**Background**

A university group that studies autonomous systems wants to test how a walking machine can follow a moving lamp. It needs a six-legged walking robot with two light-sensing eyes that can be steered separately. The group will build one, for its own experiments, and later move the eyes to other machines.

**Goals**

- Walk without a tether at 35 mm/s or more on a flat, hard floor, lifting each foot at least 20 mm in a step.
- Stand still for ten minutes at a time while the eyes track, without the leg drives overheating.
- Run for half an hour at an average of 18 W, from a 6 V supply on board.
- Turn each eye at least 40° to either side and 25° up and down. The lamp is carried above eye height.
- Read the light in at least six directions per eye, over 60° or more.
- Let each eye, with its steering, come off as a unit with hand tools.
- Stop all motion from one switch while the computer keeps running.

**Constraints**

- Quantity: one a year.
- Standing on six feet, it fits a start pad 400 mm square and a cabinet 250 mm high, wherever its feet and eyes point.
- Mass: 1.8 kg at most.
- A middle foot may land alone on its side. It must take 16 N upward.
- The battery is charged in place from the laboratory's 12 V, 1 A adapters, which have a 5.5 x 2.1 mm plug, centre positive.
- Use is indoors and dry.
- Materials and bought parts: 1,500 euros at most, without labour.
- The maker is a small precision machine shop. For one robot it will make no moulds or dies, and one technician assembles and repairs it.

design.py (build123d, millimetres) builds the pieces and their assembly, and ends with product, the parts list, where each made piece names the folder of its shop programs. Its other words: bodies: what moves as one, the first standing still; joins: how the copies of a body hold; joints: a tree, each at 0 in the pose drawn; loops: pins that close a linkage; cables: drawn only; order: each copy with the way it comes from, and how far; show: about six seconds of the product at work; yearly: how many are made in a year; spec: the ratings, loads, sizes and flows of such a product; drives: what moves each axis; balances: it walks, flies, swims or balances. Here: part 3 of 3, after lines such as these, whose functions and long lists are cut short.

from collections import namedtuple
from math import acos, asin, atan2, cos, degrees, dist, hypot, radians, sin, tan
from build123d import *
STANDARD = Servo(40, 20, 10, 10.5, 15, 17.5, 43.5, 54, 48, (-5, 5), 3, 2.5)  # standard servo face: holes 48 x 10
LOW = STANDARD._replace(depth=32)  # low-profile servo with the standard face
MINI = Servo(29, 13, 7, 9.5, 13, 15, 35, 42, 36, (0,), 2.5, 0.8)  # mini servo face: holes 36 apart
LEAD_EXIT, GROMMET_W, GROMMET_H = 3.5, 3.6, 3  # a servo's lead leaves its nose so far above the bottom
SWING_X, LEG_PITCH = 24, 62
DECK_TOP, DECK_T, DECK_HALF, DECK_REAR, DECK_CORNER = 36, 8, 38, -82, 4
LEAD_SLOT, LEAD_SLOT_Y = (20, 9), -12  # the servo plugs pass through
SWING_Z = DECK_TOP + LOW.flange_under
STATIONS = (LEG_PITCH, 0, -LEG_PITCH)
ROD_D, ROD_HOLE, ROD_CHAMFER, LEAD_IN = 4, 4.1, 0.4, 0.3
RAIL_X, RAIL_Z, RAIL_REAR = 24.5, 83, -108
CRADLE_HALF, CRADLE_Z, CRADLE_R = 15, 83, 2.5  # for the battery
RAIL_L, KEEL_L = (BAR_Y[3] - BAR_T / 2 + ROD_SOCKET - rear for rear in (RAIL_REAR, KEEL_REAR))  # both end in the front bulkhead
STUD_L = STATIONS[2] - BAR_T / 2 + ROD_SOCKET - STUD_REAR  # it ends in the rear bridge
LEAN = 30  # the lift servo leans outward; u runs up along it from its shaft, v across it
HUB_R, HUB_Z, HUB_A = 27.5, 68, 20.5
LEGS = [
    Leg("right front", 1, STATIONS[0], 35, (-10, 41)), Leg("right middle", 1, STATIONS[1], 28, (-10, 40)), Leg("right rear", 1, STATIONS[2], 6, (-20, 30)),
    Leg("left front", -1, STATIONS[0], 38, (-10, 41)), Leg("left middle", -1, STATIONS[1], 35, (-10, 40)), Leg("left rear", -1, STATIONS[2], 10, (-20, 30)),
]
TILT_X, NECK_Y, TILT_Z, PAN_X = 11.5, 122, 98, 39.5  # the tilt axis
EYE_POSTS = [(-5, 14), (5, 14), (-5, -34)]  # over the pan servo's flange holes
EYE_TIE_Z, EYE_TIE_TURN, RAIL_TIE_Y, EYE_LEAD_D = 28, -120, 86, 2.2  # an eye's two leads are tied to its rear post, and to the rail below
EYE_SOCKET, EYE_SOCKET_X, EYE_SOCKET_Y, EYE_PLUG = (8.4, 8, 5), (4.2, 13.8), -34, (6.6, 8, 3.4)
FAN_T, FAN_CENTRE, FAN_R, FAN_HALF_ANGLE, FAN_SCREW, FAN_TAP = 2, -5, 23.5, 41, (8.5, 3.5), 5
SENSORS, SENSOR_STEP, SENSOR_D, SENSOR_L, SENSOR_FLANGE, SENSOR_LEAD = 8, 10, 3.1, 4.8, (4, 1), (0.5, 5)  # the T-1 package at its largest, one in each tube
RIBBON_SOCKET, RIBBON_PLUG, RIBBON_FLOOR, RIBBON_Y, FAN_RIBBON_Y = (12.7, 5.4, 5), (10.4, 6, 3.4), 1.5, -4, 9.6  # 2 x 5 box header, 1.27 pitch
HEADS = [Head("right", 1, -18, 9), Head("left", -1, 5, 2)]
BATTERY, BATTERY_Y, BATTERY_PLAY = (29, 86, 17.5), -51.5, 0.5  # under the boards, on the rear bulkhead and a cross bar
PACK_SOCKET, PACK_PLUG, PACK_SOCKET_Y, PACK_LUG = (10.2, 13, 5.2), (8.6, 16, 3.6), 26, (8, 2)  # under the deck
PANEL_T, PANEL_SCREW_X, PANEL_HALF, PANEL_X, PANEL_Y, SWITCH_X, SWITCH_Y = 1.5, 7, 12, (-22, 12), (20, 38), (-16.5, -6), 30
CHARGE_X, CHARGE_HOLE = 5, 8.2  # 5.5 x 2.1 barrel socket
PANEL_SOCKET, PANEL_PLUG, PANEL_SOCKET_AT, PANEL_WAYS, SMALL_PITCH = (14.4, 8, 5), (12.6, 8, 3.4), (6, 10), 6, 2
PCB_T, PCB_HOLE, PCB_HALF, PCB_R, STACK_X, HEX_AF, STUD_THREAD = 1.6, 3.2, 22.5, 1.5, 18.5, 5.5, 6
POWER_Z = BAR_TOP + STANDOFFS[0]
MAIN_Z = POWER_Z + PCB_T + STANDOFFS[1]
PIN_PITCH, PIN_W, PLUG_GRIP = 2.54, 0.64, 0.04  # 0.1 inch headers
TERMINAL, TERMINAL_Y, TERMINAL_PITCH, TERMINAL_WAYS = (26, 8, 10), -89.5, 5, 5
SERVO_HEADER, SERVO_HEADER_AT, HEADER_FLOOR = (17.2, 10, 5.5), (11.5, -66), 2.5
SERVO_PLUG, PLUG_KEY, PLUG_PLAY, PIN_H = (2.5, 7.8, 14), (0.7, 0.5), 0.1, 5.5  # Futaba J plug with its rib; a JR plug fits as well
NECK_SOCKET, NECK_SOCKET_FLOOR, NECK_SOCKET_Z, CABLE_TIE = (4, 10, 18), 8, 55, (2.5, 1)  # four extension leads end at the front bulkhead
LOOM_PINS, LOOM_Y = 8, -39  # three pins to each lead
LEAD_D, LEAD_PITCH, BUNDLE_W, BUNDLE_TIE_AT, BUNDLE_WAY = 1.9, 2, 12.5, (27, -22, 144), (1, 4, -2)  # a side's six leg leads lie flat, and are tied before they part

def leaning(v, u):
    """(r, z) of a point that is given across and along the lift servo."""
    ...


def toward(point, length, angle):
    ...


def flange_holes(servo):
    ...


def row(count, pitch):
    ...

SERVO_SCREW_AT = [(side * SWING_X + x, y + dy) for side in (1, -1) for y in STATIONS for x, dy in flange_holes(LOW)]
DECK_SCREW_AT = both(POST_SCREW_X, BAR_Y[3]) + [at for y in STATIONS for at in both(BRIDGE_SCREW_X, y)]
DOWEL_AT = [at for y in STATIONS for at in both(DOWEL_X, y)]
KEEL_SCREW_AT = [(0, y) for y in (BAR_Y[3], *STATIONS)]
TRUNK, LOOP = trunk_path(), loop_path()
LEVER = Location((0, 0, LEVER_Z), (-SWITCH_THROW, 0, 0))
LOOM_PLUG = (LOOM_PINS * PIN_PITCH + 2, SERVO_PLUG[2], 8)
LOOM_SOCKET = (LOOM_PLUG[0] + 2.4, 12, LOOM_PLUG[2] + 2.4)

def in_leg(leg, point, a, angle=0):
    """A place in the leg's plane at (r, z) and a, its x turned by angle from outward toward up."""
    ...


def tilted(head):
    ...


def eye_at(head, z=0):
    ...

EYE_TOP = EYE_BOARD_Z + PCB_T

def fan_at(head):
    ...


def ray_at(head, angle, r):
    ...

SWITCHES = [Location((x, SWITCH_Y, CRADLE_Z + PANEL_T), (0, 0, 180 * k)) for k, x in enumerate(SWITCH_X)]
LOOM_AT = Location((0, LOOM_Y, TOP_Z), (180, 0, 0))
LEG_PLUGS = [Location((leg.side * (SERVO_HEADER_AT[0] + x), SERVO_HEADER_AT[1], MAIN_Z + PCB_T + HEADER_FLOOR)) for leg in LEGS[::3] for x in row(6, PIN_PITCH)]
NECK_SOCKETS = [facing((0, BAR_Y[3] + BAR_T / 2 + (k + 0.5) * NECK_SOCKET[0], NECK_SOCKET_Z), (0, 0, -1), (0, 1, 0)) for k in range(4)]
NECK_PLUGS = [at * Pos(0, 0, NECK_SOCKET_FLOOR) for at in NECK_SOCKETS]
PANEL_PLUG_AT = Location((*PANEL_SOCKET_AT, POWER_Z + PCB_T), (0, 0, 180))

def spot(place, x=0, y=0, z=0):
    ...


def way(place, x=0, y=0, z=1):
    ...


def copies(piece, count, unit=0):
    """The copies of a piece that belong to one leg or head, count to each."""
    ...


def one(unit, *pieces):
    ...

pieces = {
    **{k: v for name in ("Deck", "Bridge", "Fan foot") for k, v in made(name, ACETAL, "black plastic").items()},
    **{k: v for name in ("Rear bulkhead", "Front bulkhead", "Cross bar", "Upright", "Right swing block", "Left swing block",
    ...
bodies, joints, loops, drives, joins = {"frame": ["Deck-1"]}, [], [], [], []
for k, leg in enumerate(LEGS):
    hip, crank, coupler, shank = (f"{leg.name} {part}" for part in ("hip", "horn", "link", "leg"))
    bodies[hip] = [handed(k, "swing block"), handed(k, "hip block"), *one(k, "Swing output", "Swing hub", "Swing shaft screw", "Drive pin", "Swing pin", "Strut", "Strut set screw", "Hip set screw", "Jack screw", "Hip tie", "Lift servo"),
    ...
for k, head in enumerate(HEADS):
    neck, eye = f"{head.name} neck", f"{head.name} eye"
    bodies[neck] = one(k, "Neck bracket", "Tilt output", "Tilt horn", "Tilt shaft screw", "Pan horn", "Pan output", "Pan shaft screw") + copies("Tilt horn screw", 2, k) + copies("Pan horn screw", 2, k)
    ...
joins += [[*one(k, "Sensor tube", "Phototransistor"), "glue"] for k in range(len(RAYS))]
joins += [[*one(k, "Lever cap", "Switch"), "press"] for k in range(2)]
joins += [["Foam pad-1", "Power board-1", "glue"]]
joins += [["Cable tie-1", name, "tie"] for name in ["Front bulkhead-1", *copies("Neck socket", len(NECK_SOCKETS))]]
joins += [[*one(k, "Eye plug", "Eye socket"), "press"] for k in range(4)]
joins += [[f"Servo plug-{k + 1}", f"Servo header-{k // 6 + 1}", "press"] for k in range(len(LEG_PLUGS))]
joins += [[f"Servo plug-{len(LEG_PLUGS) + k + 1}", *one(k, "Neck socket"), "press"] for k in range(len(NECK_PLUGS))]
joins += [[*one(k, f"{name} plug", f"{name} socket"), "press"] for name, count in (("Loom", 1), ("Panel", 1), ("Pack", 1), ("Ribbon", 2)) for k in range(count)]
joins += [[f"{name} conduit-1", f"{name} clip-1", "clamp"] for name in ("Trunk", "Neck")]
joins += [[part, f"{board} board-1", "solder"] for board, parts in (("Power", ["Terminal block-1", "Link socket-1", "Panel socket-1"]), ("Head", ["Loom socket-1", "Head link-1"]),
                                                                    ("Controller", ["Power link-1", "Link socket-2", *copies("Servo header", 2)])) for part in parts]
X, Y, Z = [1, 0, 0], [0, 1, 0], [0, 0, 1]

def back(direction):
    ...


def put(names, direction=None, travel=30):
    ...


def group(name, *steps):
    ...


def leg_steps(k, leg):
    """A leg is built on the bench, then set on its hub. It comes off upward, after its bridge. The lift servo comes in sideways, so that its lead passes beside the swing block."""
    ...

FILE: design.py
def head_steps(k, head):
    """A head comes off with its two mount screws, two servo plugs, two eye plugs and their tie; its eye alone with the eye plugs, the fan's two screws and three post screws."""
    outward, rear, up, normal = [head.side, 0, 0], way(eye_at(head), 0, -1, 0), way(eye_at(head)), way(fan_at(head))
    rays = [(k * SENSORS + n, way(ray_at(head, angle, 0))) for n, angle in enumerate(row(SENSORS, SENSOR_STEP))]
    return [
        group(f"{head.name} fan", put(one(k, "Fan board")), *[put(one(n, "Phototransistor"), ray) for n, ray in rays], *[put(one(n, "Sensor tube"), ray) for n, ray in rays]),
        group(f"{head.name} pan drive", put(one(k, "Pan servo", "Pan output")), put(copies("Eye post", 3, k), up, 40), put(copies("Eye post screw", 3, k), back(up))),
        group(f"{head.name} pan unit",
              put(one(k, "Neck bracket")), put(one(k, "Tilt horn"), outward, 50), put(copies("Tilt horn screw", 2, k), outward, 50),
              put(one(k, "Pan horn"), up), put(copies("Pan horn screw", 2, k), up), put(f"@{head.name} pan drive", up), put(one(k, "Pan shaft screw"), back(up), 50)),
        group(f"{head.name} head",
              put(one(k, "Neck mount")), put(one(k, "Tilt servo", "Tilt output"), outward, 40), put(copies("Tilt servo screw", 2, k), outward, 40),
              put(f"@{head.name} pan unit", back(outward), 70), put(one(k, "Tilt shaft screw"), back(outward))),
        put(f"@{head.name} head", Y, 80), put(copies("Neck mount screw", 2, k), Y, 40),
        group(f"{head.name} eye module", put(one(k, "Eye board")), put(one(k, "Trimmer", "Ribbon socket") + copies("Eye socket", 2, k), up)),
        put(one(k, "Eye tray"), up), put(copies("Eye spacer", 3, k), up), put(f"@{head.name} eye module", up), put(one(k, "Fan foot"), up),
        put(one(k, "Eye board screw") + copies("Fan foot screw", 2, k), up), put(f"@{head.name} fan", normal), put(copies("Fan screw", 2, k), normal),
        put(one(k, "Ribbon plug"), up, 12), put(copies("Eye plug", 2, k), rear, 12), {"put": one(k, "Eye tie", "Rail tie"), "in_place": "tied"}]


# A leg stands over its swing servo's outer front screw.
COVERED_SCREWS = [f"Swing servo screw-{n + 1}" for n, (x, y) in enumerate(SERVO_SCREW_AT) if abs(x) > SWING_X and y - flange_holes(LOW)[-1][1] in STATIONS]

# Cables have no steps of their own: each is laid with the unit that it leaves, and plugged in when its board is on
# Threads of metal in metal (hub, shaft, leg and leg link screws, drive pins, standoffs and their nuts) are set with removable thread-locker
order = [
    put("Deck-1"), put(copies("Dowel", len(DOWEL_AT)), Z),
    # Each swing servo is kept by one screw, left half a turn open, while its leg goes on.
    *[put(one(k, "Swing servo", "Swing output"), Z, 50) for k in range(len(LEGS))], put(COVERED_SCREWS, Z),
    *[step for k, leg in enumerate(LEGS) for step in leg_steps(k, leg)],
    # A bridge goes onto its dowels and draws its two servos into line by their pins. Only then are they screwed fast: three screws each, and the first with the leg swung back.
    put(copies("Bridge", len(STATIONS)), Z, 80), put(copies("Deck screw", len(DECK_SCREW_AT))[2:], back(Z)),
    put([name for name in copies("Swing servo screw", len(SERVO_SCREW_AT)) if name not in COVERED_SCREWS], Z, 80),
    # The rails bottom in the front bulkhead. The other three bars stay free on them until the power board has set their spacing.
    group("upper frame",
          put("Front bulkhead-1"), put(copies("Rail", 2), back(Y)), put(copies("Rail set screw", 8)[6:], Z),
          put("Cross bar-2", back(Y), 140), put("Cross bar-1", back(Y), 90), put("Rear bulkhead-1", back(Y), 40)),
    put("@upper frame", Z, 100), put("Stud-1", back(Y), STUD_L), put(copies("Deck screw", 2), back(Z)),
    group("switches", put("Switch panel-1"), put(copies("Switch", 2), back(Z)), put(copies("Switch nut", 2), Z), put("Charge socket-1", Z), put("Charge socket nut-1", back(Z)),
          *[put(one(k, "Lever cap"), way(at * LEVER)) for k, at in enumerate(SWITCHES)]),
    put("@switches", Z, 50), put(copies("Panel screw", 2), Z), put(copies("Power standoff", 6), Z),
    group("power unit", put("Power board-1"), put(["Terminal block-1", "Link socket-1", "Panel socket-1"], Z), put([*copies("Controller standoff", 2, 1), "Clip standoff-1"], Z), put([*copies("Standoff nut", 3), "Foam pad-1"], back(Z))),
    put("@power unit", Z), put(copies("Power board screw", 4) + copies("Controller standoff", 2), Z), put("Panel plug-1", Y, 7),
    put(copies("Rail set screw", 6), Z), put("Stud set screw-1", back(Z), 45),
    put("Keel rod-1", back(Y), KEEL_L + 10), put(copies("Deck set screw", len(KEEL_SCREW_AT)), back(Z)), put("Pack socket-1", back(Z)), put("Pack socket screw-1", back(Z)),
    group("controller", put("Controller board-1"), put([*copies("Servo header", 2), "Link socket-2"], Z), put("Power link-1", back(Z))),
    put("@controller", Z), put(copies("Controller screw", 2) + copies("Head board standoff", 2), Z), *[put(name, Z) for name in copies("Servo plug", len(LEG_PLUGS))],
    group("head interface", put("Head board-1"), put(["Loom socket-1", "Head link-1"], back(Z))),
    put("@head interface", Z), put(copies("Head board screw", 2), Z), put("Loom plug-1", Y, 20), {"put": copies("Bundle tie", 2), "in_place": "tied"},
    # The loom is made up on the bench: eight leads from its plug to four neck sockets and four eye plugs.
    *[put(name, Y) for name in copies("Neck socket", len(NECK_SOCKETS))], {"put": ["Cable tie-1"], "in_place": "tied"},
    *[step for k, head in enumerate(HEADS) for step in head_steps(k, head)],
    put(copies("Servo plug", len(LEG_PLUGS + NECK_PLUGS))[len(LEG_PLUGS):], back(Z), 12),
    put("Trunk clip-1", Z), put("Clip screw-1", Z), put("Neck clip-1", Y), put("Clip screw-2", Y),
    # Each conduit is opened at its slit, laid round its leads and snapped into its clip.
    {"put": ["Trunk conduit-1"], "in_place": "opened"}, {"put": ["Neck conduit-1"], "in_place": "opened"},
    # The battery slides in under the boards up to the panel's lip, its plug drops through the deck, and the upright shuts it in. It is charged in place.
    put("Battery-1", back(Y), 110), put("Pack plug-1", back(Y), 12),
    put("Upright-1", back(Y), 40), put("Upright set screw-1", Z), put("Keel set screw-1", back(Z)),
]


def cable(d, colour, *points, cores=3):
    """Points are (body, position); the cable heads from the point before to the point after."""
    at = [Vector(p) for _, p in points]
    ways = [((at[min(k + 1, len(at) - 1)] - p).normalized() if k < len(at) - 1 else Vector()) + ((p - at[k - 1]).normalized() if k else Vector()) for k, p in enumerate(at)]
    return {"d": d, "cores": cores, "finish": f"{colour} plastic", "through": [[body, [round(c, 2) for c in p], [round(c, 3) for c in w.normalized()]] for (body, _), p, w in zip(points, at, ways)]}


def fixed(*points):
    return [("frame", p) for p in points]


def through(path, u, v, count=6):
    """Points inside a conduit, u and v off its centre line."""
    square = (path % 0).cross(path % 0.5)
    return fixed(*[Plane(path @ (k / count), x_dir=square, z_dir=path % (k / count)).from_local_coords((u, v, 0)) for k in range(count + 1)])


LEAD_COLOURS = ("white", "black", "#f0d040", "#f0d040", "#f0d040", "#e8a030")
PLUG_TOP = MAIN_Z + PCB_T + HEADER_FLOOR + SERVO_PLUG[2]
LEAD_BEND, PACK_LEAD_D, PANEL_LEAD_D, SENSE_LEAD_D = 6.5, 2.3, 1.2, 1
EYE_LOOP_AT, EYE_LOOP_R = (89, 62), 9  # the foot of the eye leads' slack loops
PAN_LOOP_AT, PAN_LOOP_R, PAN_LOOP_Y, PAN_LOOP_PITCH = (23, 76), 9, 139, 3  # a pan servo's lead makes one slack turn in front of its neck
PACK_Z = DECK_TOP - DECK_T - PACK_SOCKET[2] / 2


def leg_lead(k, lift):
    """From the controller's header over the head board, down past the rail, to a lift or a swing servo."""
    leg, station = LEGS[k], k % 3
    n = 2 * station + lift
    s, off = leg.side, (n - 2.5) * LEAD_PITCH
    x = SERVO_HEADER_AT[0] + row(6, PIN_PITCH)[n]
    pair = (lift - 0.5) * LEAD_PITCH
    bundle = [(x, SERVO_HEADER_AT[1], PLUG_TOP), (x, -64.5, 143), (14 + off, -55, 148), (21 + off, -39, 149), Vector(BUNDLE_TIE_AT) + (off, 0, -off / 2)]
    riser = [[(30 + off, -5, 133), (31 + off, 11, 121), (28 + pair, 29, 113), (24 + pair, 43, 100), (16 + pair, 46, 81), (10 + pair, 48, 64)],
             [(30 + off, -7, 133), (31.5 + pair, -2, 115), (31 + pair, -4, 92), (26, -9.5 + pair, 75)],
             [(30 + off, -11, 133), (33 + pair, -10, 115), (31.5 + pair, -12, 90), (25, -19 - pair, 72 - pair), (12, -28 - pair, 64 - pair)]][station]
    points = fixed(*[(s * x, y, z) for x, y, z in bundle + riser])
    if not lift:
        down = [[], [(11, -12, 62)], [(9, -50, 58), (9, -63, 57), (7, -72, 51)]][station]
        slot = leg.y + LEAD_SLOT_Y
        z, turn = SWING_Z - LOW.depth + LEAD_EXIT, 7.5
        down += [(7, slot + 2, 42), (7, slot + 2, 32), (7.6, slot, z + 2), *[(*toward((SWING_X - turn, slot - 5.5), turn, a), z) for a in range(180, 361, 45)], (SWING_X, leg.y - LOW.nose - LOW.grommet, z)]
        return cable(LEAD_D, LEAD_COLOURS[n], *points, *fixed(*[(s * x, y, z) for x, y, z in down]))
    a = HUB_A - STANDARD.depth + LEAD_EXIT
    slack = [[(9, 54, 57), (9, 68, 56)], [(16, -8.5, 67), (9.5, -3, 62), (9, 7, 59)], []][station]
    moving = [((-1, 56), a), *[(toward(leaning(-LEAD_BEND, -14), LEAD_BEND, angle - LEAN), a) for angle in (-70, -35, 0)], (leaning(0, -STANDARD.nose - STANDARD.grommet), a)]
    return cable(LEAD_D, LEAD_COLOURS[n], *points, *fixed(*[(s * x, y, z) for x, y, z in slack]), *[(f"{leg.name} hip", spot(in_leg(leg, *at))) for at in moving])


def loom(n):
    """One of the eight leads from the head board's plug through the trunk conduit and under the left rail."""
    u, v = toward((0, 0), 3, 45 * n)
    plug = spot(LOOM_AT, row(LOOM_PINS, PIN_PITCH)[n], LOOM_SOCKET[1] / 2 - 3 - LOOM_PLUG[1], LOOM_SOCKET[2] / 2)
    return fixed(plug, (plug[0] * 0.9 + 1, plug[1] + 6, plug[2] + 2)) + through(TRUNK, 2 * u, 2 * v, 4)[:-1] + through(TRUNK, u, v, 4)[-1:] + fixed((-33 + v, 66 + u, 86), (-26, 72.5 + u, 75 + v))

def eye_lead(k, n, colour):
    """Tied to the rail, it hangs in a loop inside the frame, rises to its tie on the eye and arches into its plug.
    Over 145 lies between the ties, which are 102 apart at most, with the eye turned fully outward and down."""
    head, off = HEADS[k], row(2, EYE_LEAD_D)[n]
    s, x, rear = head.side, EYE_SOCKET_X[n], EYE_SOCKET_Y + EYE_SOCKET[1] / 2 - 3 - EYE_PLUG[1]
    beside, (post_x, post_y) = RAIL_X - (ROD_D + EYE_LEAD_D) / 2, toward(toward(EYE_POSTS[2], (HEX_AF + EYE_LEAD_D) / 2, EYE_TIE_TURN + 90), -off, EYE_TIE_TURN)
    grip, lead = row(3, CABLE_TIE[0]), loom(4 * k + 2 + n)
    approach = lead + fixed((-15, 73 - off, 69), (2, 72, 71 + off), (17, 75, 80 + off)) if s > 0 else lead[:-1] + fixed((-29.5 + off / 2, 72, 78 + off), (-22.5 - off / 2, 77.5, 78 + off))
    tied = [(s * beside, RAIL_TIE_Y + y, RAIL_Z + off) for y in grip]
    loop = [(s * px, *toward(EYE_LOOP_AT, EYE_LOOP_R + off, angle)) for px, angle in ((13, 0), (9, -45), (7, -90), (6, -135), (6, -180))]
    fall, rise = [(s * 19, *toward((EYE_LOOP_AT[0], RAIL_Z - EYE_LOOP_R), EYE_LOOP_R + off, 35))], [(s * 9, 79 - off, 84), (s * 22 + off, 76 - off / 2, 110)]
    hang = [(3 + off, rear - 2, 2), (1 + off, rear + 0.5, STANDARD.flange_top), *[(post_x, post_y, EYE_TIE_Z + z) for z in grip]]
    arch = [(post_x + part * (x - post_x), *toward((rear, EYE_TOP + EYE_SOCKET[2] / 2 - LEAD_BEND), LEAD_BEND, angle)) for part, angle in ((0.5, 225), (0.85, 180), (1, 135), (1, 90))]
    return cable(EYE_LEAD_D, colour, *approach, *fixed(*tied, *fall), *[(f"{head.name} neck", p) for p in loop + rise], *[(f"{head.name} eye", spot(eye_at(head), *p)) for p in hang + arch])


def head_leads(k, head):
    """Two extension leads go on through the neck conduit to the sockets that its servos plug into; its two eye leads follow."""
    s, eye, neck = head.side, f"{head.name} eye", f"{head.name} neck"
    leads = []
    for n, (piece, colour) in enumerate((("tilt", "#f0d040"), ("pan", "#e8a030"))):
        u, v, socket = 2 * s, 4 * n - 2, NECK_SOCKETS[2 * k + n]
        leads.append(cable(LEAD_D, colour, *loom(4 * k + n), *fixed((-11, 72.5 + v, 80 + u), (u - 1, 69 + v, 98)), *through(LOOP, u, v, 10)[::-1], *fixed(spot(socket, z=-2), spot(socket))))
        _, y, z = spot(NECK_PLUGS[2 * k + n], z=SERVO_PLUG[2])
        points = fixed(*[(s * LEAD_BEND * (1 - cos(radians(a))), y + a / 60, z - LEAD_BEND * sin(radians(a))) for a in range(0, 181, 45)])
        if piece == "tilt":
            exit_x, exit_z = s * (TILT_X + MINI.depth - LEAD_EXIT), TILT_Z + MINI.nose + MINI.grommet
            points += fixed((s * 17, 134, 56), (s * 28, 136, 76), (exit_x - s, 135, 96), *[(exit_x, *toward((NECK_Y + LEAD_BEND, exit_z), LEAD_BEND, a)) for a in range(0, 181, 45)])
        else:
            turn = [(toward(PAN_LOOP_AT, PAN_LOOP_R, 180 - a), PAN_LOOP_Y + PAN_LOOP_PITCH * a / 360) for a in range(0, 361, 45)]
            points += fixed((s * 13, 138, 56), *[(s * px, py, pz) for (px, pz), py in turn], (s * 16, 142, 92)) + [(neck, spot(tilted(head), s * 24, 20, 24))] + [
                (eye, spot(eye_at(head), 0, y, z)) for y, z in ((23, 22), (21, 36), (STANDARD.nose + STANDARD.grommet, STANDARD.depth - LEAD_EXIT))]
        leads.append(cable(LEAD_D, colour, *points))
    leads += [eye_lead(k, n, colour) for n, colour in enumerate(("#e8a030", "white"))]
    top = RIBBON_FLOOR + RIBBON_PLUG[1]
    ribbon = [spot(fan_at(head), 0, y, FAN_T + z) for y, z in ((FAN_RIBBON_Y, 0), (FAN_RIBBON_Y - 3, 3))] + [spot(eye_at(head, EYE_TOP), 0, RIBBON_Y + y, top + z) for y, z in ((4, 4.5), (0, 0))]
    return leads + [cable(0.9, "#303030", *[(eye, p) for p in ribbon], cores=10)]


def terminal_way(n):
    x, z = row(TERMINAL_WAYS, TERMINAL_PITCH)[n], POWER_Z + PCB_T + 3.5
    s = 1 if x > 0 else -1
    return [(s * 13, -80, 62), (s * 19, -80, 84), (s * 26, -84, 96), (s * 25, -97, 100), (s * 19, -105, 105), (x + s * 2.5, -103, z - 1), (x, -96, z), (x, TERMINAL_Y, z)]


def panel_wire(k, n):
    """From a lug of a switch or of the charge socket, round the panel's edge and up to the panel's plug."""
    x, z = ((SWITCH_X[0], CRADLE_Z - 14), (SWITCH_X[1], CRADLE_Z - 14), (CHARGE_X, CRADLE_Z + PANEL_T - 13))[k]
    lug = Vector(x, SWITCH_Y + row(2, 4.7)[n], z)
    edge = Vector(*((-18.5 + 2.5 * n, 17.5), (14, 17.5 + 1.6 * n), (14, 21 + 1.6 * n))[k], z)
    middle, half = (lug + edge) / 2, (lug - edge) / 2
    dip = [middle + half * cos(radians(a)) - Vector(0, 0, min(half.length, 6) * sin(radians(a))) for a in range(0, 181, 45)]
    end = Vector(spot(PANEL_PLUG_AT, row(PANEL_WAYS, SMALL_PITCH)[::-1][2 * k + n], PANEL_SOCKET[1] / 2 - 3 - PANEL_PLUG[1], PANEL_SOCKET[2] / 2))
    rise = [(edge.X, edge.Y, CRADLE_Z + 4), ((edge.X + end.X) / 2, 21, 96), end + Vector(0, 5, -4.5), end]
    return cable(PANEL_LEAD_D, "black" if (k, n) == (2, 1) else "red", *fixed(*dip, *rise), cores=1)


def pack_tail(side, colour):
    """From the battery's front end, down through the deck on the keel rod's left, to its plug."""
    plug, y, z = PACK_SOCKET_Y + PACK_SOCKET[1] / 2 - 3 - PACK_PLUG[1], LEAD_SLOT_Y - 1.4 + 1.3 * side, 25 + 0.6 * side
    down = [(side * 8, BATTERY_Y + BATTERY[1] / 2, 91.5), (side * 8, -7, 87.5), (side * 7.5, -7.2, 78), (side * 3 - 1, y + 2, 63), (-3.6, y, 46), (-3.6, y, z + 8)]
    return cable(PACK_LEAD_D, colour, *fixed(*down, (side * 0.5 - 3.2, y + 2.3, z + 1.5), (side * 1.5 - 2, y + 8, z - 1), (side * 2.2, 7, PACK_Z), (side * 2.2, plug, PACK_Z)), cores=1)


def thermistor_leads():
    """From the battery down the keel rod's right to the plug's signal pin; from the socket under the deck to the terminal block's middle way"""
    plug, end, z = PACK_SOCKET_Y + PACK_SOCKET[1] / 2 - 3 - PACK_PLUG[1], PACK_SOCKET_Y + PACK_SOCKET[1] / 2, POWER_Z + PCB_T + 3.5
    tail = [(11, BATTERY_Y + BATTERY[1] / 2, 91.5), (11, -7, 87.5), (10.5, -7.2, 78), (6, -11, 62), (3.2, -13, 46), (3.2, -13, 30), (2.5, -7, PACK_Z - 3), (0, 2, PACK_Z - 3), (0, 9, PACK_Z), (0, plug, PACK_Z)]
    turn = [(0, *toward((end, PACK_Z - 3.5), 3.5, a)) for a in range(90, -91, -45)]
    back_run = [(1, 5, 19), (4, -60, 24), (4.5, -82, 25), (4.5, -88, 44), (11, -83, 62), (17, -82.5, 80), (22, -84, 94), (23, -93, 99), (17, -100, 101), (8, -101, 103), (1, -99, z - 2), (0, -94, z), (0, TERMINAL_Y, z)]
    return [cable(SENSE_LEAD_D, "black", *fixed(*points), cores=1) for points in (tail, turn + back_run)]


def supply_loop(side, colour, way_number, *points):
    """From the battery's socket, in a loop under the belly, to the terminal block."""
    end = PACK_SOCKET_Y + PACK_SOCKET[1] / 2
    return cable(PACK_LEAD_D, colour, *fixed(*[(side * (2.2 + a / 60), end + 7.5 * sin(radians(a)), PACK_Z - 7.5 * (1 - cos(radians(a)))) for a in range(0, 181, 45)], *points, *terminal_way(way_number)), cores=1)


# Battery: 6 V NiMH, 25 A, with a fuse of its own; 1.5 mm2 leads, a polarised 20 A plug and the 17.5 A terminal block. Its thermistor has a lead to the block's middle way.
# Five cells are the servos' 6 V supply, and feed them without a regulator, as in a model's receiver.
# Charging, in place: a regulated 12 V, 1 A adapter at the panel's socket, centre plus; a polarity diode, a current source and a resettable fuse on the power board.
# It gives 0.34 A (0.2 C) for six hours by its timer, and only a trickle of 30 mA after that or with the pack over 45 C. While the socket is live, the servo rail is locked off.
# Servo rail: 6 V, 3 A walking, 16.2 A with all sixteen stalled (6 x 1.3, 8 x 0.9, 2 x 0.6); a 20 A blade fuse, a MOSFET and 1000 uF on the power board; eight and six 3 A pins up to the controller.
# The MOSFET conducts, and lights a red lamp, only with the power switch on, the stop switch closed and the controller's enable high; the controller drops that under 5 V.
# Stop: the right-hand switch carries only the MOSFET's gate current. Opened, or with its plug out, it cuts all sixteen servos while the logic stays on.
# Logic rail: tapped ahead of the blade fuse; a 0.5 A resettable fuse, the power switch on the left, a diode and 470 uF. A 3.3 V regulator on the controller and one on the head board hold down to 3.9 V;
# the full stall current leaves 4.4 V at the terminal block.
# Twelve leg servos: a pulse from the controller, a resettable fuse each, and a three-core lead from its two blue headers. Each has its own bridge and potentiometer.
# Four head servos: a pulse from the controller, a resettable fuse each on the head board, an extension lead from its plug through both conduits, and the servo's own lead and plug.
# Two eyes: 3.3 V, ground, light level and three select lines on two three-core leads each; buffered on the head board, read by the controller's ADC.
cables = [
    *[leg_lead(k, lift) for k in range(len(LEGS)) for lift in (0, 1)],
    *[lead for k, head in enumerate(HEADS) for lead in head_leads(k, head)],
    *[panel_wire(k, n) for k in range(3) for n in range(2)],
    pack_tail(-1, "#c83040"), pack_tail(1, "black"), *thermistor_leads(),
    supply_loop(-1, "#c83040", 0, (-12, 21, 8), (-27, 13, 5), (-52, 6, 6), (-66, -19, 7), (-50, -37, 7), (-38, -53, 6), (-29, -72, 6), (-17, -75, 12), (-6.5, -83, 25), (-7, -86, 44)),
    supply_loop(1, "black", 4, (4, 5, 14), (2, -35, 15), (-6, -66, 8), (-16, -80, 7), (-14, -91, 9), (-2, -91, 14), (5, -87, 26), (7, -86, 44)),
]

# A leg stands for two thirds of the cycle: all six feet are down at the ends of a stroke, and one tripod alone carries the body only over its middle half.
# The strokes lie as near square as the centre of mass allows, and fan out so that neighbouring feet stay apart.
STROKE, STEP_LIFT, STROKE_MIDDLE, BEAT = 15, 72, (25, 15, 1), 0.4
CYCLE = (0, 1, 0.5, 0, -0.5, -1)  # a leg's place in its stroke at each beat; it is raised at the first
TRIPODS = [[LEGS[k] for k in legs] for legs in ((0, 2, 4), (1, 3, 5))]
LOOKS = [None, (12, 0), (24, -8), (24, -16), (12, -16), (0, -8), (-12, 0), (-24, 8), (-24, 12), (-12, 8), (0, 0), None, None]


def stride(beat, look):
    move = {}
    for n, tripod in enumerate(TRIPODS):
        phase = (beat + n * len(CYCLE) // 2) % len(CYCLE)
        for leg in tripod:
            move[f"{leg.name} swing"] = STROKE_MIDDLE[STATIONS.index(leg.y)] + CYCLE[phase] * STROKE - leg.swing
            move[f"{leg.name} lift"] = STEP_LIFT * (phase == 0)
    for head in HEADS if look else ():
        move.update({f"{head.name} pan": look[0] - head.pan, f"{head.name} tilt": look[1] - head.tilt})
    return {"move": move, "seconds": BEAT}


show = [*[stride(beat, look) for beat, look in enumerate(LOOKS)], {"move": {d["joint"]: 0 for d in drives}, "seconds": BEAT}]

product = {
    "name": "Six-legged walking research robot",
    "yearly": 1,
    "pieces": pieces, "bodies": bodies, "joins": joins, "joints": joints, "loops": loops, "drives": drives,
    "balances": True,
    "cables": cables, "order": order, "show": show,
    # A middle foot stands alone on its side in a tripod, and takes half the weight; twice that is allowed for its landing.
    "spec": {"grams": 1400, "volts": 6, "watts": 18, "run_hours": 0.5, "loads": [{"on": f"Foot cap-{k}", "newtons": 16, "way": Z} for k in (2, 5)]},
}
